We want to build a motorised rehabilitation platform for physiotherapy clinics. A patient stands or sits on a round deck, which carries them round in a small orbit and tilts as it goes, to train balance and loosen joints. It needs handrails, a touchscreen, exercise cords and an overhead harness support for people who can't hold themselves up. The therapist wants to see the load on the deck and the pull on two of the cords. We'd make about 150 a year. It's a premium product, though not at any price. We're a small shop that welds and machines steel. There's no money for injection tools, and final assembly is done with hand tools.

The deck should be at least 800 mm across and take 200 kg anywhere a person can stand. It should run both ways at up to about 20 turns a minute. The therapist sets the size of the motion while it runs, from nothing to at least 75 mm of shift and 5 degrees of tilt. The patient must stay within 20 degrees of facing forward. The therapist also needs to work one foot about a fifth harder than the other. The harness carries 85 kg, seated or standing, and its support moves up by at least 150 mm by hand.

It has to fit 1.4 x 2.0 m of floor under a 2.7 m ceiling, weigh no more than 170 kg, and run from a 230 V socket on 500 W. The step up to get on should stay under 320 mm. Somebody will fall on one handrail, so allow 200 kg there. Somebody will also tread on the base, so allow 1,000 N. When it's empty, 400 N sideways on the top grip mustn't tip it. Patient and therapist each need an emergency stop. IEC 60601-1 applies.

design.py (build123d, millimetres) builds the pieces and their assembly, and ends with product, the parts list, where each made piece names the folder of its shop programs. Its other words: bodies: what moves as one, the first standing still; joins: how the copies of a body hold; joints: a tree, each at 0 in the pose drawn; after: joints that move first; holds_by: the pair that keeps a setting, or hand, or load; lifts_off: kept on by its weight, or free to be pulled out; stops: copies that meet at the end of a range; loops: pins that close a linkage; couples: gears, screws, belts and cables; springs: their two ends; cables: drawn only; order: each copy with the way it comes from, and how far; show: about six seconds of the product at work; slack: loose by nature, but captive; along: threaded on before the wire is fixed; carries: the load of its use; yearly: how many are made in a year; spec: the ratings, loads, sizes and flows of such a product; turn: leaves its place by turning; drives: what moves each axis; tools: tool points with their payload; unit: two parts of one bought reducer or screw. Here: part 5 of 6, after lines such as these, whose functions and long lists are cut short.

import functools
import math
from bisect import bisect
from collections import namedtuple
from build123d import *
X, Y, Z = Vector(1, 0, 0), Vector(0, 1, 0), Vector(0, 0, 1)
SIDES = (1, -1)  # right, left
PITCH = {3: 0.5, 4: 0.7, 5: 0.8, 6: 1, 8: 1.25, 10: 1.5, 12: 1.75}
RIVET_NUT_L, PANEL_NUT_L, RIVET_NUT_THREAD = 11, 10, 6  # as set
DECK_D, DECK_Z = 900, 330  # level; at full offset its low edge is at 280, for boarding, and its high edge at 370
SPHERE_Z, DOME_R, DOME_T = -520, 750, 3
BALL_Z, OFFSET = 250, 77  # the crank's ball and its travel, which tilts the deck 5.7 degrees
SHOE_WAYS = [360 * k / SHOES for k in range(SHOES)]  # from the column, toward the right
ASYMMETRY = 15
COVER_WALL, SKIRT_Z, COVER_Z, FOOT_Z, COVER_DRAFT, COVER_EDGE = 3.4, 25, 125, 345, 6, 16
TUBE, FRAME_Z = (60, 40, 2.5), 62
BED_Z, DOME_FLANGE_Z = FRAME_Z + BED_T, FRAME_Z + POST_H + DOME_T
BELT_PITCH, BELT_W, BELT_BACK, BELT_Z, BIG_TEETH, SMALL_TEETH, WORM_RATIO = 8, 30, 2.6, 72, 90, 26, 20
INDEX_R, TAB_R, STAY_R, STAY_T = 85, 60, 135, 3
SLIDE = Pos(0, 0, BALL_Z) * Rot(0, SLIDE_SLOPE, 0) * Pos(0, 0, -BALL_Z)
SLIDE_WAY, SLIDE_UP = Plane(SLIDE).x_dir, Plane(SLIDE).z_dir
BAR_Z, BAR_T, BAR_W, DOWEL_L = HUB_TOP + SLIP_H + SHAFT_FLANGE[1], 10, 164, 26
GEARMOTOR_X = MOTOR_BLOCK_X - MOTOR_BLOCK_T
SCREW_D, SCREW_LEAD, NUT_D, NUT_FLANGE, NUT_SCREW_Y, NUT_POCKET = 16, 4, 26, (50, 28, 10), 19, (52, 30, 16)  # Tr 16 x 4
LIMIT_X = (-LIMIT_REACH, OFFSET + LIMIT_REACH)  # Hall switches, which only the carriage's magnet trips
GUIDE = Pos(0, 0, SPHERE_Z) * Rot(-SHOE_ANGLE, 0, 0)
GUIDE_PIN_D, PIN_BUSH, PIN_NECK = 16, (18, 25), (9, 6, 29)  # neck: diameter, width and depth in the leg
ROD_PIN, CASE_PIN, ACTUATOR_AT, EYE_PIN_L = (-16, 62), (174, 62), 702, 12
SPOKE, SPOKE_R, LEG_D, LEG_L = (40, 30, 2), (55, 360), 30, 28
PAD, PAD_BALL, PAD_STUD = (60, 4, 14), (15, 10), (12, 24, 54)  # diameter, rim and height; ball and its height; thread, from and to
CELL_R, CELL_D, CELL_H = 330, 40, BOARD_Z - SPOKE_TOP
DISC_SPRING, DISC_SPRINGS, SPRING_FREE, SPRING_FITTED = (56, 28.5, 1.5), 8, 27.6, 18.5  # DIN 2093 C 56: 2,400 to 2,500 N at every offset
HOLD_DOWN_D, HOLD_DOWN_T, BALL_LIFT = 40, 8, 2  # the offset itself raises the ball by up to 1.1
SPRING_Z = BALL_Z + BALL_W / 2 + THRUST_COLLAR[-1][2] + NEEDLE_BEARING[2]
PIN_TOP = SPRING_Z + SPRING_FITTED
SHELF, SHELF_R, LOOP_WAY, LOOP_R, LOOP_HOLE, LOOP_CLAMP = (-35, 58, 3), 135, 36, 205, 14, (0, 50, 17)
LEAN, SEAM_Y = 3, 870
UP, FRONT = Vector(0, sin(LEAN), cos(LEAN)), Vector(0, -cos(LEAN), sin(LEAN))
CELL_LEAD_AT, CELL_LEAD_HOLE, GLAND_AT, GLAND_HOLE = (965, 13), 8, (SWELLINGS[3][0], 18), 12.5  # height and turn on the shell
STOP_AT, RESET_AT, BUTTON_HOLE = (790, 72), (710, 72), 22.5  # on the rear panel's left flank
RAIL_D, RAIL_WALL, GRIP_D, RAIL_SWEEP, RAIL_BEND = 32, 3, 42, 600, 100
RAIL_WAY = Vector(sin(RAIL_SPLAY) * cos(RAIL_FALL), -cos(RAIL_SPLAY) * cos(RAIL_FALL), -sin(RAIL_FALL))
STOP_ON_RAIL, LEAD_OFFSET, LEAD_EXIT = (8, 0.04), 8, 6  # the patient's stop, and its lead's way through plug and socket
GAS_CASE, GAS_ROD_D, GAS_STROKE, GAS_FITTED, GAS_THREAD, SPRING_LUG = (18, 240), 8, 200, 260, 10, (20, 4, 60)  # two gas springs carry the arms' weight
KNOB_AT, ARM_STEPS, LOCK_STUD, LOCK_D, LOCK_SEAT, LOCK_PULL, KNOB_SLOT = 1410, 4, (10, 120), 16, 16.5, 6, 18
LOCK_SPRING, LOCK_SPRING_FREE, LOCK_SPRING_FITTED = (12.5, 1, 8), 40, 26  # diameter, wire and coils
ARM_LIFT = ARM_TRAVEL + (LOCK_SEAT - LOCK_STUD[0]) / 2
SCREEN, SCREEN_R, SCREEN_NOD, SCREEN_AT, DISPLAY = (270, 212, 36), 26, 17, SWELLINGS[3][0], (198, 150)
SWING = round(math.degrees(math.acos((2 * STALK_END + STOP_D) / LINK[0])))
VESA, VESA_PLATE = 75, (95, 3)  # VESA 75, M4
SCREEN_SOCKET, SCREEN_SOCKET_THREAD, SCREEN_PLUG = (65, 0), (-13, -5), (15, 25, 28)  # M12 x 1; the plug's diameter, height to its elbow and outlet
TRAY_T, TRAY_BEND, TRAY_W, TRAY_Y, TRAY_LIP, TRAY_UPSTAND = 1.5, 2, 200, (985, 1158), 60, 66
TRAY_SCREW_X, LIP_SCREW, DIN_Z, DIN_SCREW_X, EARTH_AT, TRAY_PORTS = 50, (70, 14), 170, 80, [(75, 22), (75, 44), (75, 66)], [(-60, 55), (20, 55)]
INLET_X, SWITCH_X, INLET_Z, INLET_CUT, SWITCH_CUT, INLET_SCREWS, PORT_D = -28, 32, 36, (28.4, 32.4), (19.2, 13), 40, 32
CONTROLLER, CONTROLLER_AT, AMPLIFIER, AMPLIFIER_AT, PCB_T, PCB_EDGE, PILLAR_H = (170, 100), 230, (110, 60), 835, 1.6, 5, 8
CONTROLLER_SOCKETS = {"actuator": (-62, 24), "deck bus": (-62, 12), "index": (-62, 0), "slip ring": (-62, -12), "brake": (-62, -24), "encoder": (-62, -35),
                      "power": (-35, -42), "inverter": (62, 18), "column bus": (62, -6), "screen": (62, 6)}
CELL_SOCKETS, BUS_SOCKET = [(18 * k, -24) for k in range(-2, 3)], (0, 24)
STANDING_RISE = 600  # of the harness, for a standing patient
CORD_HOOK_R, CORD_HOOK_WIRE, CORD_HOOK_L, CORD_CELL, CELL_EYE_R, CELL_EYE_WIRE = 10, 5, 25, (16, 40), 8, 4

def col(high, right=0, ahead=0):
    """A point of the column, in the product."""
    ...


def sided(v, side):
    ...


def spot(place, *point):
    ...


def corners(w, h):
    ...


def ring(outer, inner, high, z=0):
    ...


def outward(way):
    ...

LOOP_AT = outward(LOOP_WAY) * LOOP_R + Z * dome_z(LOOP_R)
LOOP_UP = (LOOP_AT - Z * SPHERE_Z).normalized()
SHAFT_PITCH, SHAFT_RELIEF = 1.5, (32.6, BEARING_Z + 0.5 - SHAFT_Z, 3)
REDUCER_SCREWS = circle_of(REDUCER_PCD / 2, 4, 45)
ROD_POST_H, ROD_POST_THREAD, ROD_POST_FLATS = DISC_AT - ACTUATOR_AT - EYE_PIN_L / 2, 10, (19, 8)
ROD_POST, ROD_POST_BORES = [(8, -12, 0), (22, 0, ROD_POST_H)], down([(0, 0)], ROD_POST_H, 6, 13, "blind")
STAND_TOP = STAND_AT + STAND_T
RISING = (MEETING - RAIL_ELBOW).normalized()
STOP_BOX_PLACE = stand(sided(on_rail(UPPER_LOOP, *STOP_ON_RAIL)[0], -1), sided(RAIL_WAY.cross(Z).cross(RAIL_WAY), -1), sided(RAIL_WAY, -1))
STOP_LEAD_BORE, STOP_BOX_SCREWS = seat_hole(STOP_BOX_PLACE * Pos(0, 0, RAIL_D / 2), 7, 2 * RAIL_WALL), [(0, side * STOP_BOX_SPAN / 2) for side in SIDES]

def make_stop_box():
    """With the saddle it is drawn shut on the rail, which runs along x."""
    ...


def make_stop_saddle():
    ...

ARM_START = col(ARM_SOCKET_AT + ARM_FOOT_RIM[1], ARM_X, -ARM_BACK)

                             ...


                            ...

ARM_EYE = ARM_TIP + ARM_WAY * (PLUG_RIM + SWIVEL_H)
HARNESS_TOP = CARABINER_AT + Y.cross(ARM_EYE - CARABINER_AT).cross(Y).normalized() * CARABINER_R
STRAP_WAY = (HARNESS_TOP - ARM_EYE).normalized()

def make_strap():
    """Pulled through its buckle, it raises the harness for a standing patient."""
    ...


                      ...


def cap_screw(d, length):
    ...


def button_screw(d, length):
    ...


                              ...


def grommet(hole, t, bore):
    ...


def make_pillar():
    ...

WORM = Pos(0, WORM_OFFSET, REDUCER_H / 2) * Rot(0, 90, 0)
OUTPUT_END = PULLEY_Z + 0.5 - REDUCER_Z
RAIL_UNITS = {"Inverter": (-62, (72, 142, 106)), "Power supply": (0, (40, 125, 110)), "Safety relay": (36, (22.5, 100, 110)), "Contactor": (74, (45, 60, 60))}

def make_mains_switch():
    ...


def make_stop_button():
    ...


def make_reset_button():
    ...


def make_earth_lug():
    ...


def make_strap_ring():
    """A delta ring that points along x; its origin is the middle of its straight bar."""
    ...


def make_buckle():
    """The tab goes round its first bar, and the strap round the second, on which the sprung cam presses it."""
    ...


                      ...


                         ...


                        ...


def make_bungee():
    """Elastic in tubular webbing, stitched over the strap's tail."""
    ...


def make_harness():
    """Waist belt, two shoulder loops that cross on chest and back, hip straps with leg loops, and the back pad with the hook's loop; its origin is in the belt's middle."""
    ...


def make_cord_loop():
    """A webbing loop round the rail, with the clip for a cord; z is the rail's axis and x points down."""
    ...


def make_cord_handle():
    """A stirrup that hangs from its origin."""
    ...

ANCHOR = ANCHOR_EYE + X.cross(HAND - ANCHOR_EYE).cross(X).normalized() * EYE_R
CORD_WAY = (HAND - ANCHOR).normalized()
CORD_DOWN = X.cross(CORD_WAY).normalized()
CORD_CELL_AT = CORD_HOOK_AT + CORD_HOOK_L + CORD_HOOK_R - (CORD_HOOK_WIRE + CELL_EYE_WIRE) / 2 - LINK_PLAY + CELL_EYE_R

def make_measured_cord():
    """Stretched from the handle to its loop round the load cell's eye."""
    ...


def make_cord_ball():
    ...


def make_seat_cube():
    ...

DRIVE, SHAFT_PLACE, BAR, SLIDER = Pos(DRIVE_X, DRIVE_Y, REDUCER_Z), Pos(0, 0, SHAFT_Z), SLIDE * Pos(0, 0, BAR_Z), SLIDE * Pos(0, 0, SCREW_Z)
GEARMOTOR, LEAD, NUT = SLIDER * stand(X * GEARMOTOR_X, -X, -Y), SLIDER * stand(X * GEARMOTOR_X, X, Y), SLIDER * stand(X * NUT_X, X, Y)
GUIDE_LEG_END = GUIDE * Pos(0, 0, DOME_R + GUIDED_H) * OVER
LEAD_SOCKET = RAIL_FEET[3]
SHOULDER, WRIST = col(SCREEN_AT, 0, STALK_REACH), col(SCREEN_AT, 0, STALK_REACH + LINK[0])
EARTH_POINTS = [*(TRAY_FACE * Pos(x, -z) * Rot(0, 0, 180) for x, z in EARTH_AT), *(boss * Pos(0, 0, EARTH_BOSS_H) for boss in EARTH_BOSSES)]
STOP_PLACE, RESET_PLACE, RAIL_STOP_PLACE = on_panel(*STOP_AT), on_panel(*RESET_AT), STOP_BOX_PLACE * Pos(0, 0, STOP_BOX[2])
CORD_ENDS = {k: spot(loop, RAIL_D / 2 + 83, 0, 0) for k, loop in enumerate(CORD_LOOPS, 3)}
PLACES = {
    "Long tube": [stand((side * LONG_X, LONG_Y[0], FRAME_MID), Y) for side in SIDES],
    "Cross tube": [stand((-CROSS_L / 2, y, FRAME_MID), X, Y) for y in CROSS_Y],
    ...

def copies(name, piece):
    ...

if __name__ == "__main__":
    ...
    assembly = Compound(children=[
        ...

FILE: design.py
        *copies("Mains switch", make_mains_switch()),  # Mains switch
        *copies("Earth lug", make_earth_lug()),  # Earth lug
        *copies("Earth screw", button_screw(5, 8)),  # Earth screw
        *copies("Stop button", make_stop_button()),  # Stop button
        *copies("Reset button", make_reset_button()),  # Reset button
        *copies("Stop nut", ring(28, 22, 5)),  # Stop nut
        *copies("Stop box", make_stop_box()),  # Stop box
        *copies("Stop saddle", make_stop_saddle()),  # Stop saddle
        *copies("Rail grommet", grommet(STOP_LEAD_BORE.d, RAIL_WALL + 0.5, 4.5)),  # Rail grommet
        *copies("Socket grommet", grommet(8, 9, 5.5)),  # Socket grommet
        *copies("Saddle screw", tapping_screw(4.2, 16)),  # Saddle screw
        *copies("Controller board", make_controller_board()),  # Controller board
        *copies("Amplifier board", make_amplifier_board()),  # Amplifier board
        *copies("Pillar", make_pillar()),  # Pillar
        *copies("Board screw", cap_screw(3, 6)),  # Board screw
        *copies("Snap hook", make_snap_hook()),  # Snap hook
        *copies("Strap ring", make_strap_ring()),  # Strap ring
        *copies("Strap", make_strap()),  # Strap
        *copies("Strap tab", make_strap_tab()),  # Strap tab
        *copies("Buckle", make_buckle()),  # Buckle
        *copies("Bungee", make_bungee()),  # Bungee
        *copies("Bungee ring", make_bungee_ring()),  # Bungee ring
        *copies("Harness", make_harness()),  # Harness
        *copies("Harness hook", make_harness_hook()),  # Harness hook
        *copies("Cord loop", make_cord_loop()),  # Cord loop
        *copies("Cord handle", make_cord_handle()),  # Cord handle
        *copies("Measured cord", make_measured_cord()),  # Measured cord
        *copies("Cord ball", make_cord_ball()),  # Cord ball
        *copies("Red cord ball", make_cord_ball()),  # Red cord ball
        *copies("Seat cube", make_seat_cube()),  # Seat cube
    ])

MILD, S355, C45, ALLOY, STAINLESS, ALUMINIUM, ABS = "mild steel S235", "structural steel S355", "steel C45", "alloy steel 42CrMo4", "stainless steel 304", "aluminium 6061-T6", "ABS V0"
POWDER, ZINC, BLACKENED, POLISHED, STEEL, RUBBER = "black paint", "zinc steel", "blackened steel", "stainless steel", "steel", "black rubber"
DARK, WHITE, BLACK, YELLOW, RED = "#414447 plastic", "#eceeea plastic", "#202022 plastic", "#d8cf4a plastic", "#c0281e plastic"
ORBIT_GEARMOTOR = "worm reducer 040, 20:1, with IEC 71 motor 230 V 370 W, 24 V spring brake and encoder"
OFFSET_GEARMOTOR = "DC motor 24 V 80 W with hollow-shaft worm gearbox, 100 rpm, 5 N m"
ACTUATOR = "self-locking linear actuator 24 V 20 W, 900 N, stroke 40, with potentiometer and end switches"
LEAD_SCREW = "lead screw Tr 16 x 4 with machined ends and bronze flange nut"
SLIP_RING = "through-bore pancake slip ring, bore 42, 2 x 10 A and 6 x 2 A"
LEVELLING_PAD = "ball-jointed levelling pad 60 mm, steel, with M12 stud, 14 kN"
SPHERICAL_WASHER = "spherical washer with conical seat DIN 6319 C and G, for 16"
GAS_SPRING = f"gas spring 8/18, stroke {GAS_STROKE}, 60 N extended and 78 N closed, M6 at both ends"


def made(folder, material, finish, **more): return {"folder": folder, "material": material, "finish": finish, **more}
def bought(name, finish, grams, **more): return {"bought": name, "finish": finish, "grams": grams, **more}
def female(d, a, b, at=(0, 0), pitch=None): return {"male": False, "d": d, "pitch": pitch or PITCH[d], "from": [*at, a], "to": [*at, b]}
def male(d, a, b, at=(0, 0), pitch=None): return {**female(d, a, b, at, pitch), "male": True}
def some(name, *numbers): return [f"{name}-{k}" for k in numbers]
def every(*names): return [f"{name}-{k + 1}" for name in names for k in range(len(PLACES[name]))]
def by_side(*names): return [f"{name}-{k}" for k in (1, 2) for name in names]
def joined(how, these, those): return [[a, b, how] for a, b in zip(these, those * len(these))]
def put(names, way=Z, travel=60): return {"put": [names] if isinstance(names, str) else names, "from": way, "travel": travel}
def laid(names, how): return {"put": names, "in_place": how}
def group(name, *steps): return {"group": name, "steps": list(steps)}


def own_way(copy):
    name, _, number = copy.rpartition("-")
    return Plane(PLACES[name][int(number) - 1]).z_dir


def driven(names, travel=30, sign=1):
    """Steps that bring each copy in along its own axis; parallel ones go together."""
    ways = {}
    for name in names:
        ways.setdefault(tuple(round(v, 6) + 0 for v in own_way(name) * sign), []).append(name)
    return [put(these, way, travel) for way, these in ways.items()]


def lead(d, body, *points, finish=RUBBER):
    """A cable through points; a point on another body is (body, point)."""
    stops = [(p[0], Vector(p[1])) if isinstance(p, tuple) and isinstance(p[0], str) else (body, Vector(p)) for p in points]
    for k in range(len(stops) - 1, 0, -1):  # long runs lie straight
        (_, a), (name, b) = stops[k - 1:k + 1]
        if (b - a).length > 150:
            stops[k:k] = [(name, a + (b - a).normalized() * 50), (name, b - (b - a).normalized() * 50)]
    legs = [(b[1] - a[1]).normalized() for a, b in zip(stops, stops[1:])]
    return {"d": d, "finish": finish, "through": [[name, at, (a + b).normalized()] for (name, at), a, b in zip(stops, legs[:1] + legs, legs + legs[-1:])]}


def plug(name, above=2, up=0):
    x, y = CONTROLLER_SOCKETS[name]
    return spot(PLACES["Controller board"][0], x + up, y, above)


def trunk(lane):
    """From the controller down through the foot, and forward beside the right long tube."""
    name, far = list(CONTROLLER_SOCKETS)[lane], 150 + 9 * lane
    y = plug(name, up=-CONTROLLER_AT).Y
    return [plug(name), plug(name, 24, -20), plug(name, 26, -80), (96, y, FOOT_Z), (112, y, 260), (far, 860, 130), (far, 815, 58), (far, 720, 54), (far, 610, 54), (far, 535, 67), (far, 450, 67)]


def rail_steps(side, name):
    k = SIDES.index(side)
    way = sided(RAIL_WAY, side)
    return [group(f"{name} rail", {"put": [f"Upper loop {name}-1"]}, put(f"Lower loop {name}-1", sided(-RISING, side)), put(every("Rail plug")[k::2], -way),
                  laid([f"Upper grip {name}-1"], "opened"), laid([f"Lower grip {name}-1"], "opened"), put(every("Rail cone")[k::2], -way, 420)), put(f"@{name} rail", way, 220)]


RAIL_UNIT_Z = FRAME_Z + DIN_Z
PORT_A, PORT_B = (Vector(x, TRAY_Y[0], FRAME_Z + z) for x, z in TRAY_PORTS)
COLUMN_AMPLIFIER, DECK_AMPLIFIER = PLACES["Amplifier board"]
GUIDE_AXIS = Plane(GUIDE).z_dir
HARNESS_LOAD, PROOF = 835, 2.5  # the arms are rated for 85 kg, and bear 2.5 times that along the straps, as IEC 60601-1 asks
STANDING_WAY = (HARNESS_TOP + Z * STANDING_RISE - ARM_EYE).normalized()
STRAP_PULL, STANDING_PULL = (math.ceil(HARNESS_LOAD / 2 / -way.Z) for way in (STRAP_WAY, STANDING_WAY))
PATIENT_LOAD = 2000  # on the deck, or in a fall on one handrail
EARTH = "#9bb52c plastic"
RAIL_BARS = [*every("Upper loop right", "Upper loop left") * 2, *every("Lower loop right", "Lower loop left")]
STOPPERS = {k: [ball] for k, ball in zip((3, 4, 7, 5, 6), every("Cord ball", "Red cord ball"))}

product = {
    "name": "Imoove 600 rehabilitation platform",
    "yearly": 150,
    "pieces": {
        "Long tube": made("long_tube", S355, POWDER),
        "Cross tube": made("cross_tube", MILD, POWDER),
        "Side outrigger": made("side_outrigger", MILD, POWDER),
        "Entry outrigger": made("entry_outrigger", MILD, POWDER),
        "Waist outrigger": made("waist_outrigger", MILD, POWDER),
        "Corner brace": made("corner_brace", MILD, POWDER),
        "Foot bush": made("foot_bush", MILD, POWDER),
        "Bed plate": made("bed_plate", MILD, POWDER),
        "Column plate": made("column_plate", MILD, POWDER),
        "Support rib": made("support_rib", MILD, POWDER),
        "Rib bedding": bought("steel-filled epoxy bedding resin", DARK, 6, material="epoxy resin"),
        "Earth boss": made("earth_boss", MILD, POWDER),
        "Dome post": made("dome_post", MILD, POWDER),
        "Motor post": made("motor_post", MILD, POWDER),
        "Jack post": made("jack_post", MILD, POWDER),
        "Cover post": made("cover_post", MILD, POWDER),
        "Tail stud": made("tail_stud", MILD, POWDER),
        "Guide cheek": made("guide_cheek", MILD, POWDER),
        "Guide plate": made("guide_plate", MILD, POWDER),
        "Floor guard": made("floor_guard", ABS, DARK),
        "Rivet nut": bought("blind rivet nut M5, knurled, small countersunk head, grip 2 to 4.5", ZINC, 1.5, threads=[female(5, RIVET_NUT_THREAD - RIVET_NUT_L, -RIVET_NUT_L)]),
        "Guard screw": {"bought": "ISO7380 M5x12"},
        "Foot": bought("levelling foot 48 mm, M12 x 40, steel with non-slip sole", "black paint", 90, threads=[male(12, 12, 52)]),
        "Foot nut": {"bought": "ISO4035 M12"},
        "Bearing housing": made("bearing_housing", C45, BLACKENED),
        "Housing screw": {"bought": "ISO4762 M6x16"},
        "Main bearing outer ring": bought("sealed ball bearing 6207-2RS, 35 x 72 x 17", STEEL, 190),
        "Main bearing inner ring": bought("sealed ball bearing 6207-2RS, 35 x 72 x 17", STEEL, 100),
        "Outer spacer": made("outer_spacer", C45, BLACKENED),
        "Inner spacer": made("inner_spacer", C45, BLACKENED),
        "Bearing cap": made("bearing_cap", MILD, ZINC),
        "Cap screw": {"bought": "ISO4762 M5x12"},
        "Main shaft": made("main_shaft", C45, BLACKENED),
        "Shaft key": bought("parallel key DIN 6885 A 10 x 8 x 28", STEEL, 16),
        "Shaft nut": bought("self-locking bearing nut M35 x 1.5, 52 x 9.2", STEEL, 70, threads=[female(35, 0, 9.2, pitch=SHAFT_PITCH)]),
        "Big pulley": made("big_pulley", ALUMINIUM, "aluminium"),
        "Small pulley": bought("timing pulley 26-8M-30, steel, bore 18 with keyway", BLACKENED, 750),
        "Pulley key": bought("parallel key DIN 6885 A 6 x 6 x 25", STEEL, 7),
        "Pulley washer": made("pulley_washer", MILD, ZINC),
        "Pulley screw": {"bought": "ISO7380 M6x16"},
        "Belt": bought("high-torque timing belt 1920-8M-30", RUBBER, 320, material="rubber"),
        "Motor plate": made("motor_plate", MILD, ZINC),
        "Motor plate washer": {"bought": "ISO7089 M8"},
        "Motor plate screw": {"bought": "ISO4762 M8x20"},
        "Motor plate pin": bought("shoulder screw ISO 7379 8 x 8, M6", BLACKENED, 10, threads=[male(6, -11, 0)]),
        "Jack screw": {"bought": "ISO4017 M8x50"},
        "Reducer screw": {"bought": "ISO7380 M6x16"},
        "Reducer case": bought(ORBIT_GEARMOTOR, "#3d6a9e paint", 1500, threads=[female(6, 0, 13, at) for at in REDUCER_SCREWS]),
        "Reducer wheel": bought(ORBIT_GEARMOTOR, "bronze", 900, threads=[female(6, OUTPUT_END, OUTPUT_END + 16)]),
        "Orbit motor": bought(ORBIT_GEARMOTOR, "#3d6a9e paint", 4200),
        "Orbit rotor": bought(ORBIT_GEARMOTOR, STEEL, 2200),
        "Orbit brake": bought(ORBIT_GEARMOTOR, BLACKENED, 1000),
        "Orbit encoder": bought(ORBIT_GEARMOTOR, BLACK, 150),
        "Index sensor": bought("inductive proximity sensor M8, 3 mm on all metals, 24 V PNP", "nickel", 20, threads=[male(8, -12, 28)]),
        "Index nut": {"bought": "ISO4035 M8"},
        "Slip ring stator": bought(SLIP_RING, BLACK, 180),
        "Slip ring rotor": bought(SLIP_RING, "brass", 160),
        "Slip ring stay": made("slip_ring_stay", MILD, ZINC),
        "Stay screw": {"bought": "ISO7380 M6x12"},
        "Tab screw": {"bought": "ISO4762 M3x5"},
        "Slide bar": made("slide_bar", S355, ZINC),
        "Bar screw": {"bought": "ISO10642 M8x20"},
        "Bar dowel": {"bought": f"ISO2338 6x{DOWEL_L}"},
        "Motor block": made("motor_block", ALUMINIUM, "aluminium"),
        "End block": made("end_block", ALUMINIUM, "aluminium"),
        "Block washer": {"bought": "ISO7089 M8"},
        "Block screw": {"bought": "ISO4762 M8x50"},
        "Guide rod": made("guide_rod", "hardened shaft steel", STEEL),
        "Carriage": made("carriage", ALUMINIUM, "aluminium"),
        "Rod bush": bought("wrapped plain bush 20 x 23 x 25, PTFE lined", "bronze", 18),
        "Lead screw": bought(LEAD_SCREW, STEEL, 320, threads=[male(12, -8, 1, pitch=1)]),
        "Lead nut": bought(LEAD_SCREW, "bronze", 170),
        "Nut screw": {"bought": "ISO4762 M5x20"},
        "Thrust bearing outer ring": bought("sealed angular contact ball bearing 7001 AC, 12 x 28 x 8", STEEL, 13),
        "Thrust bearing inner ring": bought("sealed angular contact ball bearing 7001 AC, 12 x 28 x 8", STEEL, 8),
        "Tail bearing outer ring": {"bought": "BEARING 6000"},
        "Tail bearing inner ring": {"bought": "BEARING 6000"},
        "Thrust nut": bought("self-locking bearing nut M12 x 1, 22 x 5.4", STEEL, 8, threads=[female(12, 0, 5.4, pitch=1)]),
        "Offset motor": bought(OFFSET_GEARMOTOR, "black paint", 1150),
        "Offset output": bought(OFFSET_GEARMOTOR, STEEL, 110),
        "Gearmotor screw": {"bought": "ISO4762 M5x50"},
        "Position sensor": bought("absolute magnetic position sensor, 90 mm, 5 V", BLACK, 45),
        "Sensor magnet": {"bought": "MAGNET 6x3"},
        "Limit switch": bought("Hall-effect limit sensor, flat, 24 V PNP, switches at 10 mT", YELLOW, 12),
        "Sensor screw": {"bought": "ISO7380 M4x20"},
        "Crank pin": made("crank_pin", ALLOY, BLACKENED),
        "Pin screw": {"bought": "ISO4762 M6x20"},
        "Thrust collar": made("thrust_collar", "phosphor bronze", "bronze"),
        "Needle bearing": bought("needle thrust bearing AXK 2542 with washers AS and LS, 25 x 42 x 6", STEEL, 39),
        "Disc springs": bought(f"pre-stacked pack of {DISC_SPRINGS} disc springs DIN 2093 C 56, free length {SPRING_FREE}", BLACKENED, 172),
        "Hold down": made("hold_down", C45, BLACKENED),
        "Hold down screw": {"bought": "ISO10642 M8x30"},
        "Retainer": made("retainer", MILD, ZINC),
        "Retainer screw": {"bought": "ISO4762 M8x20"},
        "Guide bush": made("guide_bush", "phosphor bronze", "bronze"),
        "Guide bush screw": {"bought": "ISO4762 M6x16"},
        "Guide disc": made("guide_disc", ALUMINIUM, "aluminium", threads=[female(8, 2, 14, ROD_PIN)]),
        "Guide liner": made("guide_liner", "acetal (POM)", "light grey plastic"),
        "Liner screw": {"bought": "ISO4762 M4x6"},
        "Guide spindle": made("guide_spindle", C45, BLACKENED),
        "Spindle screw": {"bought": "ISO10642 M6x20"},
        "Actuator case": bought(ACTUATOR, "aluminium", 620),
        "Actuator rod": bought(ACTUATOR, STEEL, 130),
        "Rod post": made("rod_post", C45, BLACKENED, threads=[male(8, ROD_POST[0][1], ROD_POST[0][1] + ROD_POST_THREAD)]),
        "Eye pin": bought("shoulder screw ISO 7379 8 x 12, M6", BLACKENED, 12, threads=[male(6, -11, 0)]),
        "Dome": made("dome", STAINLESS, POLISHED),
        "Dome screw": {"bought": "ISO7380 M6x12"},
        "Loop grommet": bought("rubber grommet 14 x 8", RUBBER, 1, material="rubber"),
        "Dome ring": made("dome_ring", "rubber", "#35383b plastic"),
        "Step board": made("step_board", "plywood", "plywood"),
        "Base cover": made("base_cover", ABS, DARK),
        "Tail cover": made("tail_cover", ABS, DARK),
        "Drive hatch": made("drive_hatch", ABS, DARK),
        "Hatch screw": {"bought": "ISO7380 M5x16", "finish": BLACKENED},
        "Step screw": {"bought": "ISO10642 M5x30"},
        "Tread screw": {"bought": "TAPPING 4.2x16"},
        "Cover screw": {"bought": "ISO7380 M5x10"},
        "Hub plate": made("hub_plate", MILD, POWDER),
        "Carrier spoke": made("carrier_spoke", MILD, POWDER),
        "Carrier leg": made("carrier_leg", MILD, POWDER, threads=[female(PAD_STUD[0], LEG_L, 0)]),
        "Guide leg": made("guide_leg", MILD, POWDER),
        "Board shelf": made("board_shelf", MILD, POWDER),
        "Loop clamp": bought("stand-off cable clamp for 5 mm, M3 stud", BLACK, 2, threads=[male(3, -3, 0)]),
        "Shoe": made("shoe", "PTFE", BLACK),
        "Shoe pad": bought(LEVELLING_PAD, ZINC, 190),
        "Shoe stud": bought(LEVELLING_PAD, ZINC, 50, threads=[male(*PAD_STUD)]),
        "Shoe nut": {"bought": "ISO4035 M12"},
        "Guide pin": made("guide_pin", ALLOY, BLACKENED),
        "Guided shoe": made("guided_shoe", "PTFE", BLACK),
        "Rocker washer": bought(SPHERICAL_WASHER, BLACKENED, 13),
        "Rocker seat": bought(SPHERICAL_WASHER, BLACKENED, 66),
        "Pin bush": bought("wrapped plain bush 16 x 18 x 25, PTFE lined", "bronze", 10),
        "Keeper screw": {"bought": "ISO4762 M5x10"},
        "Ball socket": made("ball_socket", C45, BLACKENED),
        "Ball race": bought("spherical plain bearing GE 30 C, PTFE lined, 30 x 47 x 22", STEEL, 80),
        "Ball": bought("spherical plain bearing GE 30 C, PTFE lined, 30 x 47 x 22", STEEL, 80),
        "Ball bush": bought("maintenance-free plain bush 25 x 30 x 20, PTFE lined", "bronze", 35),
        "Socket cap": made("socket_cap", MILD, ZINC),
        "Socket screw": {"bought": "ISO7380 M6x25"},
        "Load cell": bought("tension and compression load cell 3 kN, 350 ohm bridge, 5 V", "stainless steel", 190, threads=[female(8, 0, 13), female(8, CELL_H, CELL_H - 16)]),
        "Cell screw": {"bought": "ISO4762 M8x12"},
        "Deck": made("deck", "plywood", "plywood"),
        "Deck screw": {"bought": "ISO10642 M8x35"},
        "Deck mat": made("deck_mat", "rubber", "#e2e5e3 plastic"),
        "Bowl": made("bowl", ABS, "#2d2c2e plastic"),
        "Bowl wiper": bought("self-adhesive felt wiper strip 5 x 6, 1.95 m", BLACK, 18, material="felt"),
        "Bowl screw": {"bought": "WOOD 3x20"},
        "Deck edge": bought("EPDM edge profile, joined to a ring of 900", "#444846 plastic", 900, material="rubber EPDM"),
        "Spine": made("spine", MILD, POWDER),
        "Spine flange": made("spine_flange", MILD, POWDER),
        "Gusset": made("gusset", MILD, POWDER),
        "Flange screw": {"bought": "ISO4762 M10x20"},
        "Top yoke": made("top_yoke", S355, POWDER),
        "Rail yoke": made("rail_yoke", MILD, POWDER),
        "Rail socket": made("rail_socket", S355, POWDER),
        "Socket saddle": made("socket_saddle", MILD, POWDER),
        "Socket floor": made("socket_floor", MILD, POWDER),
        "Arm socket": made("arm_socket", S355, POWDER),
        "Spring lug": made("spring_lug", MILD, POWDER),
        "Upper stud": made("upper_stud", MILD, POWDER),
        "Lower stud": made("lower_stud", MILD, POWDER),
        "Rear stud": made("rear_stud", MILD, POWDER),

        "Flank stud": made("flank_stud", MILD, POWDER),
        "Top flank stud": made("top_flank_stud", MILD, POWDER),
        "Anchor post": made("anchor_post", MILD, POWDER),
        "Screen stalk": made("screen_stalk", MILD, POWDER),
        "Cord cell": bought("in-line tension load cell 1 kN with an eye at each end, 350 ohm bridge, 5 V", BLACKENED, 45),
        "Cord hook": bought("snap hook 5 x 50, stainless, breaks at 4 kN", "stainless steel", 17),
        "Cell grommet": bought("strain-relief rubber grommet 8 x 3, for 3 mm", WHITE, 1, material="rubber"),
        "Eye bolt": bought("eye bolt DIN 580 M8, stainless", "stainless steel", 48, threads=[male(8, -13, 0)]),
        "Front shell": made("front_shell", ABS, WHITE),
        "Rear panel": made("rear_panel", ABS, DARK),
        "Seam trim": bought("EPDM H profile 14 mm for 3 mm panels, 80 Shore A, 1.7 m", DARK, 80, material="rubber EPDM"),
        "Shell screw": {"bought": "ISO7380 M5x16", "finish": BLACKENED},
        "Shell washer": bought("penny washer 5.3 x 20 x 1.5", BLACKENED, 3),
        "Screen gland": {"bought": "GLAND M12"},
        "Gland nut": bought("gland lock nut M12 x 1.5", "nickel", 2, threads=[female(12, 0, 2.8, pitch=1.5)]),
        "Panel screw": {"bought": "ISO7380 M5x16", "finish": BLACKENED},
        "Panel rivet nut": bought("blind rivet nut M5, knurled, flat head", ZINC, 2, threads=[female(5, RIVET_NUT_THREAD - PANEL_NUT_L, -PANEL_NUT_L)]),
        "Top collar right": made("top_collar_right", "ASA", WHITE),
        "Top collar left": made("top_collar_left", "ASA", WHITE),
        "Middle collar right": made("middle_collar_right", "ASA", WHITE),
        "Middle collar left": made("middle_collar_left", "ASA", WHITE),
        "Low collar right": made("low_collar_right", "ASA", WHITE),
        "Low collar left": made("low_collar_left", "ASA", WHITE),
        "Upper loop right": made("upper_loop_right", ALLOY, "nickel"),
        "Upper loop left": made("upper_loop_left", ALLOY, "nickel"),
        "Lower loop right": made("lower_loop_right", ALLOY, "nickel"),
        "Lower loop left": made("lower_loop_left", ALLOY, "nickel"),
        "Upper grip right": bought("slit foam grip tube 32 x 42, upper right length", "#38393b plastic", 45, material="foam"),
        "Upper grip left": bought("slit foam grip tube 32 x 42, upper left length", "#38393b plastic", 45, material="foam"),
        "Lower grip right": bought("slit foam grip tube 32 x 42, lower right length", "#38393b plastic", 45, material="foam"),
        "Lower grip left": bought("slit foam grip tube 32 x 42, lower left length", "#38393b plastic", 45, material="foam"),
        "Rail cone": made("rail_cone", "foam", "#474c4d plastic"),
        "Rail plug": made("rail_plug", MILD, "nickel"),
        "Saddle washer": bought("steel saddle washer M8 x 20 for a 42 mm tube", ZINC, 8),
        "Rail screw": {"bought": "ISO4762 M8x25"},
        "Arm right": made("arm_right", ALLOY, "nickel"),
        "Arm left": made("arm_left", ALLOY, "nickel"),
        "Arm plug": made("arm_plug", MILD, "nickel"),
        "Arm sleeve": bought("foam grip sleeve 30 x 50 x 200", BLACK, 35, material="foam"),
        "Swivel eye": bought("swivel eye bolt M10, 400 kg in every direction", "stainless steel", 100, threads=[male(10, -15, 0)]),
        "Arm knob": made("arm_knob", ALUMINIUM, "aluminium"),
        "Lock collar": made("lock_collar", S355, BLACKENED),
        "Lock stud": bought("shoulder screw ISO 7379 10 x 120, M8", BLACKENED, 88, threads=[male(8, -13, 0)]),
        "Lock spring": made("lock_spring", "spring steel", STEEL),
        "Arm foot": made("arm_foot", "phosphor bronze", "bronze"),
        "Arm bush": bought("flanged dry-running polymer bush 30 x 34 x 26", DARK, 9, material="PA6"),
        "Gas spring": bought(GAS_SPRING, "black paint", 110, threads=[male(6, 0, GAS_THREAD)]),
        "Gas spring rod": bought(GAS_SPRING, STEEL, 85, threads=[male(6, -GAS_FITTED - GAS_THREAD, -GAS_FITTED)]),
        "Gas spring nut": {"bought": "ISO4032 M6"},
        "Crossbar": made("crossbar", ALLOY, POWDER),
        "Crossbar cap": bought("push-on rubber end cap 28 mm", RUBBER, 5, material="rubber"),
        "Cross clamp": made("cross_clamp", ALLOY, "nickel"),
        "Clamp screw": {"bought": "ISO4026 M8x10"},
        "Screen link": made("screen_link", MILD, POWDER),
        "Link stop": made("link_stop", "acetal (POM)", BLACK),
        "Friction washer": {"bought": "NYLON M8"},
        "Hinge screw": {"bought": "ISO4762 M8x45"},
        "Hinge nut": {"bought": "ISO7040 M8"},
        "Screen lug": made("screen_lug", MILD, POWDER),
        "Screen plate": made("screen_plate", MILD, POWDER),
        "Screen plate screw": {"bought": "ISO7380 M4x12"},
        "Screen back": made("screen_back", "PA12", DARK),
        "Screen bezel": made("screen_bezel", "PA12", DARK),
        "Bezel screw": {"bought": "TAPPING 3.5x13"},
        "Panel computer": bought("9.7 inch touch panel computer with radio link for the remote control, 24 V 15 W", "#7f9fd8 plastic", 1100,
                                 threads=[*(female(4, 0, 8, at) for at in corners(VESA, VESA)), male(12, *SCREEN_SOCKET_THREAD, SCREEN_SOCKET, 1)]),
        "Screen plug": bought("field-wired right-angle M12 plug, 5 poles, 24 V 4 A", BLACK, 20, threads=[female(12, *SCREEN_SOCKET_THREAD, pitch=1)]),
        "Tray": made("tray", "galvanised steel DX51D", ZINC),
        "Tray screw": {"bought": "ISO7380 M5x12"},
        "DIN rail screw": {"bought": "ISO7380 M5x6"},
        "Clinch nut": {"bought": "CLINCH M5"},
        "Inlet nut": {"bought": "CLINCH M3"},
        "Port grommet": bought("rubber grommet 32 x 27, for 1.5 mm", RUBBER, 3, material="rubber"),
        "DIN rail": bought("top-hat rail EN 60715, 35 x 7.5 x 200", ZINC, 70),
        "Inverter": bought("frequency inverter 230 V 0.37 kW with safe torque off and RS-485, with rail clip", DARK, 750),
        "Power supply": bought("medical power supply 230 V to 24 V 10 A 240 W, with rail clip", "aluminium", 700),
        "Safety relay": bought("two-channel safety relay 24 V with monitored manual reset, with rail clip", YELLOW, 200),
        "Contactor": bought("contactor 24 V, 16 A, with rail clip", "light grey plastic", 220),
        "Mains inlet": bought("IEC C14 mains inlet with medical filter and two fuses T4A, 230 V", BLACK, 70),
        "Inlet screw": {"bought": "ISO4762 M3x8"},
        "Mains switch": bought("two-pole snap-in rocker switch 230 V 10 A", BLACK, 8, material="PA6"),
        "Earth lug": bought("earth ring terminal M5", "brass", 1),
        "Earth screw": {"bought": "ISO7380 M5x8"},
        "Stop button": bought("latching emergency stop button 22 mm, two NC contacts, 24 V", RED, 60, threads=[male(22, -14, 0, pitch=1.5)]),
        "Reset button": bought("push button 22 mm, one NO contact, 24 V", "#2456a8 plastic", 35, threads=[male(22, -14, 0, pitch=1.5)]),
        "Stop nut": bought("panel nut M22 x 1.5", BLACK, 2, threads=[female(22, 0, 5, pitch=1.5)]),
        "Stop box": made("stop_box", "PA12", YELLOW),
        "Stop saddle": made("stop_saddle", "PA12", YELLOW),
        "Rail grommet": bought("rubber grommet 7 x 4.5, for 3.5 mm", RUBBER, 1, material="rubber"),
        "Socket grommet": bought("rubber sleeve grommet 8 x 5.5, for 9 mm", RUBBER, 1, material="rubber"),
        "Saddle screw": {"bought": "TAPPING 4.2x16"},
        "Controller board": made("controller_board", "FR4", "green plastic"),
        "Amplifier board": made("amplifier_board", "FR4", "green plastic"),
        "Pillar": bought("hexagon pillar M3 x 8, male and female", "brass", 2, threads=[male(3, -5, 0), female(3, PILLAR_H, 2)]),
        "Board screw": {"bought": "ISO4762 M3x6"},
        "Snap hook": bought("snap hook 6 x 56, stainless, breaks at 5 kN", "stainless steel", 28),
        "Strap ring": bought("welded delta ring 5 mm for 38 mm webbing, stainless, breaks at 10 kN", "stainless steel", 22),
        "Strap": made("strap", "fabric", "#262224 plastic"),
        "Strap tab": made("strap_tab", "fabric", "#cfe83c plastic"),
        "Buckle": bought("sprung cam buckle for 38 mm webbing, holds 5 kN", BLACKENED, 70),
        "Bungee": bought("bungee in tubular webbing with end ring, 250 mm", "#262224 plastic", 90, material="fabric"),
        "Bungee ring": bought("bungee in tubular webbing with end ring, 250 mm", BLACKENED, 12),
        "Harness": bought("padded torso harness", "#1e2122 plastic", 900, material="fabric"),
        "Harness hook": bought("locking carabiner 8 x 94, stainless, breaks at 12 kN", "stainless steel", 85),
        "Cord loop": bought("webbing anchor loop with cord clip", "#262224 plastic", 25, material="fabric"),
        "Cord handle": bought("stirrup handle for an elastic cord", BLACK, 70),
        "Measured cord": bought("elastic exercise cord 7 mm with end loop", "#c8553f plastic", 22, material="rubber"),
        "Cord ball": bought("cord stopper ball 30, light cord", YELLOW, 8),
        "Red cord ball": bought("cord stopper ball 30, strong cord", "#8c3038 plastic", 8),
        "Seat cube": bought("therapy seat cube, firm foam in vinyl", "#e6e3da plastic", 2600, prop=True),
    },
    "bodies": {
        "frame": every("Long tube"),
        "crank": [*every("Main shaft", "Main bearing inner ring", "Inner spacer", "Shaft key", "Shaft nut", "Big pulley", "Slip ring rotor", "Slide bar", "Bar screw", "Bar dowel", "Motor block", "End block",
                         "Block washer", "Block screw", "Guide rod", "Thrust bearing outer ring", "Tail bearing outer ring", "Offset motor", "Gearmotor screw", "Position sensor", "Limit switch", "Sensor screw")],
        "pinion": every("Reducer wheel", "Small pulley", "Pulley key", "Pulley washer", "Pulley screw"),
        "rotor": every("Orbit rotor"),
        "screw": every("Lead screw", "Thrust bearing inner ring", "Tail bearing inner ring", "Thrust nut", "Offset output"),
        "carriage": every("Carriage", "Rod bush", "Lead nut", "Nut screw", "Sensor magnet", "Crank pin", "Pin screw", "Hold down", "Hold down screw"),
        "ball": every("Ball", "Ball bush", "Thrust collar", "Needle bearing"),
        "platform": [*every("Hub plate", "Carrier spoke", "Carrier leg", "Guide leg", "Board shelf", "Loop clamp", "Shoe", "Shoe pad", "Shoe stud", "Shoe nut", "Pin bush", "Keeper screw", "Ball socket", "Ball race", "Socket cap", "Socket screw", "Load cell", "Cell screw",
                            "Deck", "Deck screw", "Deck mat", "Bowl", "Bowl wiper", "Bowl screw", "Deck edge", "Seat cube"), "Amplifier board-2", *every("Pillar")[8:], *every("Board screw")[8:]],
        "slider": every("Guide pin", "Guided shoe", "Rocker washer", "Rocker seat"),
        "guide": [*every("Guide disc", "Guide liner", "Liner screw", "Guide spindle", "Spindle screw", "Rod post", "Retainer", "Retainer screw"), "Eye pin-2"],
        "actuator": every("Actuator case"),
        "actuator rod": every("Actuator rod"),
        "arms": every("Arm right", "Arm left", "Arm plug", "Arm sleeve", "Crossbar", "Crossbar cap", "Cross clamp", "Clamp screw", "Swivel eye", "Snap hook", "Strap ring", "Strap", "Strap tab", "Buckle",
                      "Bungee", "Bungee ring", "Harness", "Harness hook", "Arm foot", "Gas spring", "Lock stud"),
        "right knob": ["Arm knob-1", "Lock collar-1"],
        "left knob": ["Arm knob-2", "Lock collar-2"],
        "screen link": every("Screen link", "Link stop", "Friction washer", "Hinge screw", "Hinge nut"),
        "screen": every("Screen lug", "Screen plate", "Screen plate screw", "Screen back", "Screen bezel", "Bezel screw", "Panel computer", "Screen plug"),
        **{f"handle {k}": [f"Cord handle-{k}", *STOPPERS.get(k, [])] for k in CORD_ENDS},
    },
    "joins": [
        # The screws of crank, slide, guide, platform, rails and crossbar go in with medium threadlocker, and so do the locks' studs and the gas springs.
        # Shim washers, which bring the guide disc flush with the dome, are left off
        # MIG welds on frame, carrier and spine; TIG on the rails and arms. The rail sockets are welded on the mandrels of a jig that matches the rails' own.
        *joined("weld", every("Cross tube", "Bed plate", "Column plate"), ["Long tube-1"]), *joined("weld", every("Cross tube", "Bed plate", "Column plate"), ["Long tube-2"]),
        *joined("weld", every("Side outrigger", "Entry outrigger", "Waist outrigger"), every("Long tube")), *joined("weld", every("Corner brace"), every("Entry outrigger")),
        *joined("weld", every("Foot bush"), by_side("Side outrigger", "Entry outrigger", "Long tube", "Waist outrigger")),
        *joined("weld", every("Dome post")[:6], by_side("Side outrigger", "Entry outrigger", "Long tube")), *joined("weld", ["Dome post-8", "Jack post-1"], ["Long tube-2"]),
        *joined("weld", every("Support rib"), ["Side outrigger-1", "Entry outrigger-1", "Entry outrigger-2", "Side outrigger-2"]),
        *joined("weld", every("Motor post"), some("Long tube", 2, 1)), ["Tail stud-1", "Cross tube-3", "weld"], *joined("weld", every("Earth boss"), ["Long tube-1", "Spine-1"]),
        *joined("weld", every("Cover post"), [*by_side("Long tube", "Entry outrigger", "Corner brace", "Waist outrigger"), "Cross tube-2", *every("Side outrigger")]),
        *joined("weld", [*every("Guide cheek"), "Dome post-7"], ["Bed plate-1"]), *joined("weld", every("Guide cheek"), ["Guide plate-1"]),
        *joined("weld", every("Carrier spoke"), ["Hub plate-1"]), *joined("weld", every("Guide leg", "Carrier leg"), every("Carrier spoke")), *joined("weld", some("Carrier spoke", 1, 2), ["Board shelf-1"]),
        *joined("weld", every("Spine flange", "Gusset", "Top yoke", "Rail yoke", "Socket saddle", "Socket floor", "Spring lug", "Upper stud", "Lower stud", "Rear stud", "Flank stud", "Top flank stud", "Screen stalk"), ["Spine-1"]),
        *joined("weld", every("Gusset"), ["Spine flange-1"]), *joined("weld", every("Rail socket", "Anchor post"), [*some("Top yoke", 1, 1), *some("Rail yoke", 1, 1, 2, 2, 2, 2)]),
        *joined("weld", every("Socket saddle", "Socket floor"), every("Arm socket")), *joined("weld", every("Rail plug"), RAIL_BARS),
        *joined("weld", every("Lower loop right", "Lower loop left", "Arm plug", "Screen lug"), every("Upper loop right", "Upper loop left", "Arm right", "Arm left", "Screen plate")),
        *joined("weld", every("Cross clamp"), every("Arm right", "Arm left")), *joined("glue", every("Arm foot", "Arm knob"), every("Arm right", "Arm left", "Lock collar")),
        *joined("glue", every("Rib bedding", "Bowl wiper"), every("Support rib", "Bowl")), *joined("snap", every("Shoe"), every("Shoe pad")),
        *joined("press", every("Rod bush"), ["Carriage-1"]), ["Bar dowel-1", "Main shaft-1", "press"],
        ["Tail bearing outer ring-1", "End block-1", "press"], *joined("press", every("Ball bush", "Arm bush", "Crossbar cap"), every("Ball", "Arm socket", "Crossbar", "Crossbar")),
        *joined("crimp", every("Rivet nut", "Panel rivet nut"), [*some("Long tube", 1, 1, 1, 1, 2, 2, 2, 2), *some("Cross tube", 3, 3), *some("Base cover", 1, 1, 1, 1), "Spine-1"]),
        *joined("press", every("Clinch nut", "Inlet nut"), ["Tray-1"]), *joined("press", every("Arm sleeve"), every("Arm right", "Arm left")),
        *joined("press", every("Rail cone"), RAIL_BARS), ["Pin bush-1", "Guide leg-1", "press"],
        *joined("clamp", every(*RAIL_UNITS), ["DIN rail-1"]), ["Mains switch-1", "Tray-1", "snap"], ["Stop saddle-1", "Upper loop left-1", "clamp"],
        *joined("glue", every(*(f"{level} collar {side}" for level in ("Top", "Middle", "Low") for side in ("right", "left"))), ["Front shell-1"]),
        *([f"{level} grip {side}-1", f"{level} loop {side}-1", "glue"] for level in ("Upper", "Lower") for side in ("right", "left")),
        *joined("glue", every("Sensor magnet"), ["Carriage-1"]), *joined("glue", every("Seam trim"), ["Front shell-1"]), ["Deck edge-1", "Bowl-1", "press"], ["Seat cube-1", "Deck mat-1", "rests"],
        ["Deck mat-1", "Deck-1", "glue"],  # a peelable adhesive film, so that the deck's screws can be reached
        *joined("linked", every("Snap hook"), every("Swivel eye")), *joined("linked", every("Strap ring", "Harness"), [*every("Snap hook"), *some("Harness hook", 1, 1, 1)]),
        # webbing is wound round each bar and sewn back on itself; on the buckle's second bar the cam holds it
        *joined("tie", every("Strap tab", "Strap") * 2, every("Strap ring", "Buckle", "Buckle")), *joined("sew", every("Bungee"), every("Strap")),
        *joined("tie", every("Cord loop"), [*every("Upper loop right", "Upper loop left") * 2, *every("Upper loop right", "Lower loop right")]),
        *joined("linked", every("Eye bolt", "Cord cell"), every("Cord hook")), *joined("tie", every("Measured cord"), every("Cord cell")), *joined("crimp", every("Measured cord"), some("Cord handle", 1, 2)),
        *joined("press", every("Cord ball", "Red cord ball"), some("Cord handle", *STOPPERS)),
    ],
    "joints": [
        {"name": "orbit", "type": "hinge", "on": "frame", "moves": "crank", "at": Z * BED_Z, "axis": Z},
        {"name": "offset", "type": "slide", "on": "crank", "moves": "carriage", "at": SLIDER.position, "axis": SLIDE_WAY, "range": [0, OFFSET]},
        {"name": "asymmetry", "type": "hinge", "on": "frame", "moves": "guide", "at": spot(GUIDE, 0, 0, STAND_TOP), "axis": GUIDE_AXIS, "range": [-ASYMMETRY, ASYMMETRY]},
        {"name": "ball rise", "type": "slide", "on": "carriage", "moves": "ball", "at": Z * BALL_Z, "axis": SLIDE_UP, "range": [-0.5, BALL_LIFT]},
        # the five shoes, which the disc springs press on the dome, are one large ball joint about the sphere's centre
        {"name": "deck", "type": "ball", "on": "frame", "moves": "platform", "at": Z * SPHERE_Z, "axis": Z, "range": {"tilt": [-6, 6], "lean": [-6, 6], "turn": [-18, 18]}, "lifts_off": True},
        {"name": "slider run", "type": "hinge", "on": "guide", "moves": "slider", "at": Z * SPHERE_Z, "axis": X, "range": [-6.2, 6.2]},
        {"name": "reducer output", "type": "hinge", "on": "frame", "moves": "pinion", "at": DRIVE.position, "axis": Z},
        {"name": "orbit rotor", "type": "hinge", "on": "frame", "moves": "rotor", "at": (DRIVE * WORM).position, "axis": X},
        {"name": "offset screw", "type": "hinge", "on": "crank", "moves": "screw", "at": LEAD.position, "axis": SLIDE_WAY},
        {"name": "actuator swing", "type": "hinge", "on": "frame", "moves": "actuator", "at": spot(GUIDE, *CASE_PIN, ACTUATOR_AT), "axis": GUIDE_AXIS, "range": [-3, 3]},
        {"name": "actuator stroke", "type": "slide", "on": "actuator", "moves": "actuator rod", "at": spot(GUIDE, *ROD_PIN, ACTUATOR_AT), "axis": -X, "range": [-20, 20]},
        {"name": "right knob", "type": "slide", "on": "arms", "moves": "right knob", "at": PLACES["Arm knob"][0].position, "axis": -FRONT, "range": [0, LOCK_PULL]},
        {"name": "left knob", "type": "slide", "on": "arms", "moves": "left knob", "at": PLACES["Arm knob"][1].position, "axis": -FRONT, "range": [0, LOCK_PULL]},
        # with a knob drawn out in each hand the arms float on their gas springs; the collars lock them at five heights, which are the ones that carry a user
        {"name": "arm height", "type": "slide", "on": "frame", "moves": "arms", "at": ARM_START, "axis": UP, "range": [0, ARM_LIFT],
         "after": {"right knob": LOCK_PULL, "left knob": LOCK_PULL}, "holds_by": ["Lock collar-1", "Arm socket-1"]},
        {"name": "screen height", "type": "hinge", "on": "frame", "moves": "screen link", "at": SHOULDER, "axis": -X, "range": [-SWING, SWING], "holds_by": ["Friction washer-1", "Screen stalk-1"]},
        {"name": "screen tilt", "type": "hinge", "on": "screen link", "moves": "screen", "at": WRIST, "axis": -X, "range": [SCREEN_NOD + LEAN - SWING, SCREEN_NOD + LEAN + SWING], "holds_by": ["Friction washer-3", "Screen lug-1"]},
        *({"name": f"cord {k}", "type": "ball", "on": "frame", "moves": f"handle {k}", "at": end, "axis": Z, "slack": True} for k, end in CORD_ENDS.items()),
    ],
    "stops": [{"joint": "arm height", "at": 0, "between": ["Arm foot-1", "Socket floor-1"]}, {"joint": "arm height", "at": ARM_LIFT, "between": ["Lock stud-1", "Arm socket-1"]},
              {"joint": "ball rise", "at": BALL_LIFT, "between": ["Needle bearing-1", "Hold down-1"]},
              *({"joint": f"{name} knob", "at": at, "between": [f"Lock collar-{k}", other]} for k, name in enumerate(("right", "left"), 1) for at, other in ((0, f"Arm {name}-1"), (LOCK_PULL, f"Lock stud-{k}")))],
    "springs": [{"copy": "Disc springs-1", "from": ["ball", spot(SLIDE, 0, 0, SPRING_Z)], "to": ["carriage", spot(SLIDE, 0, 0, PIN_TOP)]},
                *({"copy": copy, "from": [knob, place.position], "to": ["arms", spot(place, 0, 0, LOCK_SPRING_FITTED)]} for copy, knob, place in zip(every("Lock spring"), ("right knob", "left knob"), PLACES["Lock spring"]))],
    "loops": [
        {"between": ["platform", "ball"], "type": "ball", "at": Z * BALL_Z, "axis": Z},
        {"between": ["platform", "slider"], "at": spot(GUIDE_LEG_END, 0, 0, -PIN_BUSH[1] / 2), "axis": GUIDE_AXIS},
        {"between": ["actuator rod", "guide"], "at": spot(GUIDE, *ROD_PIN, ACTUATOR_AT), "axis": GUIDE_AXIS},
    ],
    "couples": [
        {"follows": "reducer output", "drive": "orbit", "between": ["Small pulley-1", "Big pulley-1"], "belt": "Belt-1"},
        {"follows": "orbit rotor", "drive": "reducer output", "ratio": WORM_RATIO, "between": ["Orbit rotor-1", "Reducer wheel-1"], "unit": True},
        {"follows": "offset screw", "drive": "offset", "ratio": -360 / SCREW_LEAD, "between": ["Lead screw-1", "Lead nut-1"], "unit": True},
    ],
    "drives": [
        {"joint": "orbit", "by": ["Orbit motor-1", "Orbit rotor-1"], "rated": 135, "peak": 200, "speed": 118, "brake": True},
        {"joint": "offset", "by": ["Offset motor-1", "Offset output-1"], "rated": 3200, "peak": 4000, "speed": 6.6},
        {"joint": "asymmetry", "by": ["Actuator case-1", "Actuator rod-1"], "rated": 50, "peak": 70, "speed": 6},
    ],
    "tools": [{"on": "Deck-1", "at": Z * DECK_Z, "payload_kg": 200}],
    "carries": [{"on": ["Deck-1"], "newtons": PATIENT_LOAD}, {"on": every("Swivel eye"), "newtons": HARNESS_LOAD},
                *({"on": [eye], "newtons": STRAP_PULL, "way": sided(STRAP_WAY, side)} for eye, side in zip(every("Swivel eye"), SIDES))],
    # 230 V, 2.2 A: filtered inlet with two fuses > two-pole switch > inverter and power supply; earth wires to tray, inverter, spine and frame,
    #   and from there through bare threads to dome, rails, arms and cord eyes.
    # 3 x 230 V, 1.9 A (2.9 A peak): inverter > orbit motor, shielded 4 x 1 mm2.
    # 24 V logic, 1.5 A: power supply > safety relay and controller > panel computer, both amplifiers, index and limit sensors.
    # 24 V drives, 8 A peak: power supply > contactor > controller, whose bridge U4 feeds the offset motor through the slip ring (3.3 A, 5 A peak),
    #   bridge U5 the actuator (1 A, 2 A peak), and transistor Q1 the orbit brake (0.8 A).
    # 5 V, 0.3 A: a regulator on each board > processors, encoder, position sensor, actuator potentiometer and the seven load cells.
    # RS-485 joins controller, inverter, amplifiers and panel computer.
    # The two stop buttons, on rail and column, lie in series. Either opens the safety relay, which drops the inverter's torque enable and the contactor; the brake then closes.
    #   The inverter reports it on the bus, and the drives stay dead until the reset button is pressed.
    # The fixed looms are tied to frame and spine every 150 mm; the ties and the plug-in mains lead are left off
    "cables": [
        lead(5, "frame", (INLET_X, 1113, 98), (INLET_X + 4, 1094, 98), (2, 1076, 98), (SWITCH_X - 4, 1101, 98), (SWITCH_X - 4, 1141, 98)),  # inlet > switch
        lead(5, "frame", (SWITCH_X + 4, 1141, 98), (SWITCH_X + 4, 1085, 106), (5, 1052, 120), (-38, 1050, 136), (-42, 1050, 161)),  # switch > inverter
        lead(5, "frame", (SWITCH_X, 1141, 102), (SWITCH_X - 2, 1110, 109), (6, 1066, 142), (4, 1064, 169.5)),  # switch > power supply
        lead(3, "frame", (INLET_X - 8, 1113, 90), (INLET_X - 6, 1070, 86), (45, 1015, 84), spot(EARTH_POINTS[0], 11, 0, 1), finish=EARTH),  # inlet > tray
        lead(3, "frame", spot(EARTH_POINTS[1], 13, 0, 1), (56, 1000, 102), (62, 1024, 90), (80, 1056, 80), (96, 1068, 77), spot(EARTH_POINTS[3], 11, 0, 1), finish=EARTH),  # tray > frame
        lead(3, "frame", spot(EARTH_POINTS[2], 11, 0, 1), (48, 1004, 122), (30, 1002, 111), PORT_B + (6, 0, -7), (18, 968, 110), (-12, 970, 132), (-52, 975, 220), (-68, 960, 300), (-73, 948, FOOT_Z),
             spot(EARTH_POINTS[4], 35, 0, 2), spot(EARTH_POINTS[4], 11, 0, 1), finish=EARTH),  # tray > spine
        lead(3, "frame", spot(EARTH_POINTS[1], 9, 0, 1), (58, 1020, 102), (10, 1036, 106), (-48, 1036, 130), (-54, 1036, 161), finish=EARTH),  # tray > inverter, and on to the motor
        lead(8, "frame", (-66, 1035, 161), (-66, 1028, 132), PORT_A + (-4, 0, -3), (-90, 962, 118), (-128, 920, 140), (-125, 840, 205), (-70, 765, 235), spot(DRIVE * WORM, -84, 0, 105)),  # inverter > orbit motor
        lead(4, "frame", (8, 1030, RAIL_UNIT_Z + 62.5), (10, 1030, 310), (23, 1030, 319), (36, 1030, 306), (36, 1030, RAIL_UNIT_Z + 50)),  # power supply > safety relay
        lead(5, "frame", (0, 1055, RAIL_UNIT_Z + 62.5), (4, 1055, 314), (40, 1045, 324), (78, 1015, 295), (80, 1012, RAIL_UNIT_Z + 30)),  # power supply > contactor
        lead(4, "frame", (40, 1012, RAIL_UNIT_Z - 50), (41, 1012, 168), (54, 1012, 158), (67, 1012, 170), (67, 1012, RAIL_UNIT_Z - 30)),  # safety relay > contactor coil
        lead(4, "frame", (32, 1005, RAIL_UNIT_Z + 50), (28, 1005, 312), (-4, 1005, 328), (-34, 1005, 320), (-38, 1005, RAIL_UNIT_Z + 71)),  # safety relay > inverter
        lead(7, "frame", (86, 1016, RAIL_UNIT_Z - 30), (80, 1028, 150), (42, 1028, 124), (20, 1005, 120), PORT_B + (-2, 0, 4), (18, 966, 150), (45, 968, 215), (80, 956, 285), (84, 946, FOOT_Z),
             plug("power", 20, -100), plug("power", 28, -30), plug("power")),  # contactor and power supply > controller
        lead(4, "frame", (-52, 1015, 161), (-52, 1010, 134), PORT_A + (6, 0, 6), (-54, 966, 142), (-72, 960, 240), (-78, 900, FOOT_Z), col(80, -72, 8), col(130, 0, 36), col(165, 78, 44),
             plug("inverter", 28, -45), plug("inverter", 20, -8), plug("inverter")),  # inverter > controller
        lead(4, "frame", spot(RAIL_STOP_PLACE, 0, 0, -40), *(spot(STOP_BOX_PLACE, x, 0, z) for x, z in ((0, 16), (0, 9), (-6, 0), (-18, -4))),
             *(spot(LEAD_SOCKET, *at) for at in ((0, LEAD_OFFSET, 70), (0, LEAD_OFFSET, 30), (0, LEAD_OFFSET, 21), (2, 4, 10), (10, 0, LEAD_EXIT), (20, 0, LEAD_EXIT), (26, 0, LEAD_EXIT))),
             col(1274, -24, 36), col(1296, -50, 28), col(1285, -88, 8), col(1230, -96, -14), col(850, -84, -14), col(812, -76, -22), spot(STOP_PLACE, 6, 0, -40)),  # rail stop > column stop, inside the rail
        lead(4, "frame", spot(STOP_PLACE, 0, 0, -40), col(STOP_AT[0] - 8, -76, -22), col(750, -72, -11), col(380, -88, -13), (-90, 890, FOOT_Z), (-84, 965, 240), (-44, 964, 135), PORT_A + (8, 0, -3),
             (-35, 1012, 120), (24, 1035, 155), (30, 1036, RAIL_UNIT_Z - 50)),  # column stop > safety relay
        lead(3, "frame", spot(RESET_PLACE, 0, 0, -40), col(RESET_AT[0] - 8, -78, -30), col(660, -74, -42), col(380, -80, -44), (-82, 915, FOOT_Z), (-92, 960, 235), (-66, 966, 148), PORT_A + (-2, 0, 8),
             (-56, 1008, 124), (-30, 1024, 128), (28, 1050, 156), (38, 1054, RAIL_UNIT_Z - 50)),  # reset button > safety relay
        lead(5, "frame", *trunk(4)[:5], (130, 850, 215), (150, 822, 165), spot(DRIVE * WORM, 0, 45, 278)),  # controller > orbit brake
        lead(5, "frame", *trunk(5)[:5], (180, 850, 215), (187, 808, 162), spot(DRIVE * WORM, 0, 29, 312)),  # controller > orbit encoder
        lead(5, "frame", *trunk(0), (150, 410, 67), spot(GUIDE, 149, 135, ACTUATOR_AT), spot(GUIDE, 149, 114, ACTUATOR_AT)),  # controller > actuator
        lead(5, "frame", *trunk(1), (160, 290, 56), (148, 200, 84), (132, 180, 150), LOOP_AT - LOOP_UP * 20, LOOP_AT + LOOP_UP * 6, ("platform", (165, 190, 232)), ("platform", (175, 235, 262)),
             ("platform", (140, 196, 293)), ("platform", spot(PLACES["Loop clamp"][0], 0, 6, LOOP_CLAMP[2])), ("platform", spot(PLACES["Loop clamp"][0], 0, -6, LOOP_CLAMP[2])),
             ("platform", spot(DECK_AMPLIFIER, *BUS_SOCKET, 2))),  # controller > deck amplifier, in a flexible loop
        lead(4, "frame", *trunk(2)[:-3], (168, 620, 64), (132, 545, 69), (78, 455, 68), (62, 400, 42), (62, -45, 36), (40, -80, 34), (6, -INDEX_R, 36), (0, -INDEX_R, BED_Z - 12)),  # controller > index sensor
        lead(6, "frame", *trunk(3), (177, 170, 54), (177, 90, 69), (172, -40, 72), (110, -140, 88), (50, -135, 116), (28, -90, 121), (16, -47.4, 122)),  # controller > slip ring
        lead(5, "crank", (-25, 43.3, 133.5), (-35, 75, 134), (-54, 108, 150), spot(BAR, GEARMOTOR_X - 2, 114, 5)),  # slip ring > offset motor
        *(lead(3, "crank", (side * 14, 48, 133.5), ((x + side * 14) / 2, 84, 137), spot(BAR, x - 4, 97, 4), spot(BAR, x, 92, 15), spot(BAR, x, 80, 16)) for x, side in zip(LIMIT_X, (-1, 1))),  # slip ring > limit sensors
        lead(3, "crank", (14, -48, 133.5), (22, -84, 137), spot(BAR, 36, -97, 4), spot(BAR, 40, -92, 15), spot(BAR, 40, -80, 16)),  # slip ring > position sensor
        *(lead(3, "platform", outward(way) * (CELL_R - CELL_D / 2) + Z * 286, outward(way) * 230 + Z * 284, outward(way) * (150 if way < 100 else 70) + Z * 296,
               *[outward(way - 80) * 48 + Z * 296] * (way == LOOP_WAY + 180), spot(DECK_AMPLIFIER, x, -42, 12), spot(DECK_AMPLIFIER, x, y, 2)) for way, (x, y) in zip(SHOE_WAYS, CELL_SOCKETS[:1] + CELL_SOCKETS[:0:-1])),  # load cells > deck amplifier
        *(lead(3, "frame", *(sided(ANCHOR + CORD_WAY * (CORD_CELL_AT + along) + CORD_DOWN * drop, side) for along, drop in ((14, CORD_CELL[0] / 2), (12, 26), (-6, 48))),
               col(CELL_LEAD_AT[0] - 30, side * 42, 203), *(spot(port, 0, 0, z) for z in (16, 4, -8, -20)), col(935, side * 10, 80), col(885, side * 10 + 12, 45), col(AMPLIFIER_AT + x + 12, 88, 12),
               spot(COLUMN_AMPLIFIER, x, y + 18, 26), spot(COLUMN_AMPLIFIER, x, y, 2), finish=WHITE)
          for side, port, (x, y) in zip(SIDES, PLACES["Cell grommet"], CELL_SOCKETS[::-1])),  # cord cells, in slack loops > column amplifier, whose other three sockets are spare
        lead(5, "frame", spot(COLUMN_AMPLIFIER, *BUS_SOCKET, 2), col(AMPLIFIER_AT - 20, 92, -26), col(750, 80, -42), col(385, 80, -42), plug("column bus", 24, 20), plug("column bus")),  # column amplifier > controller
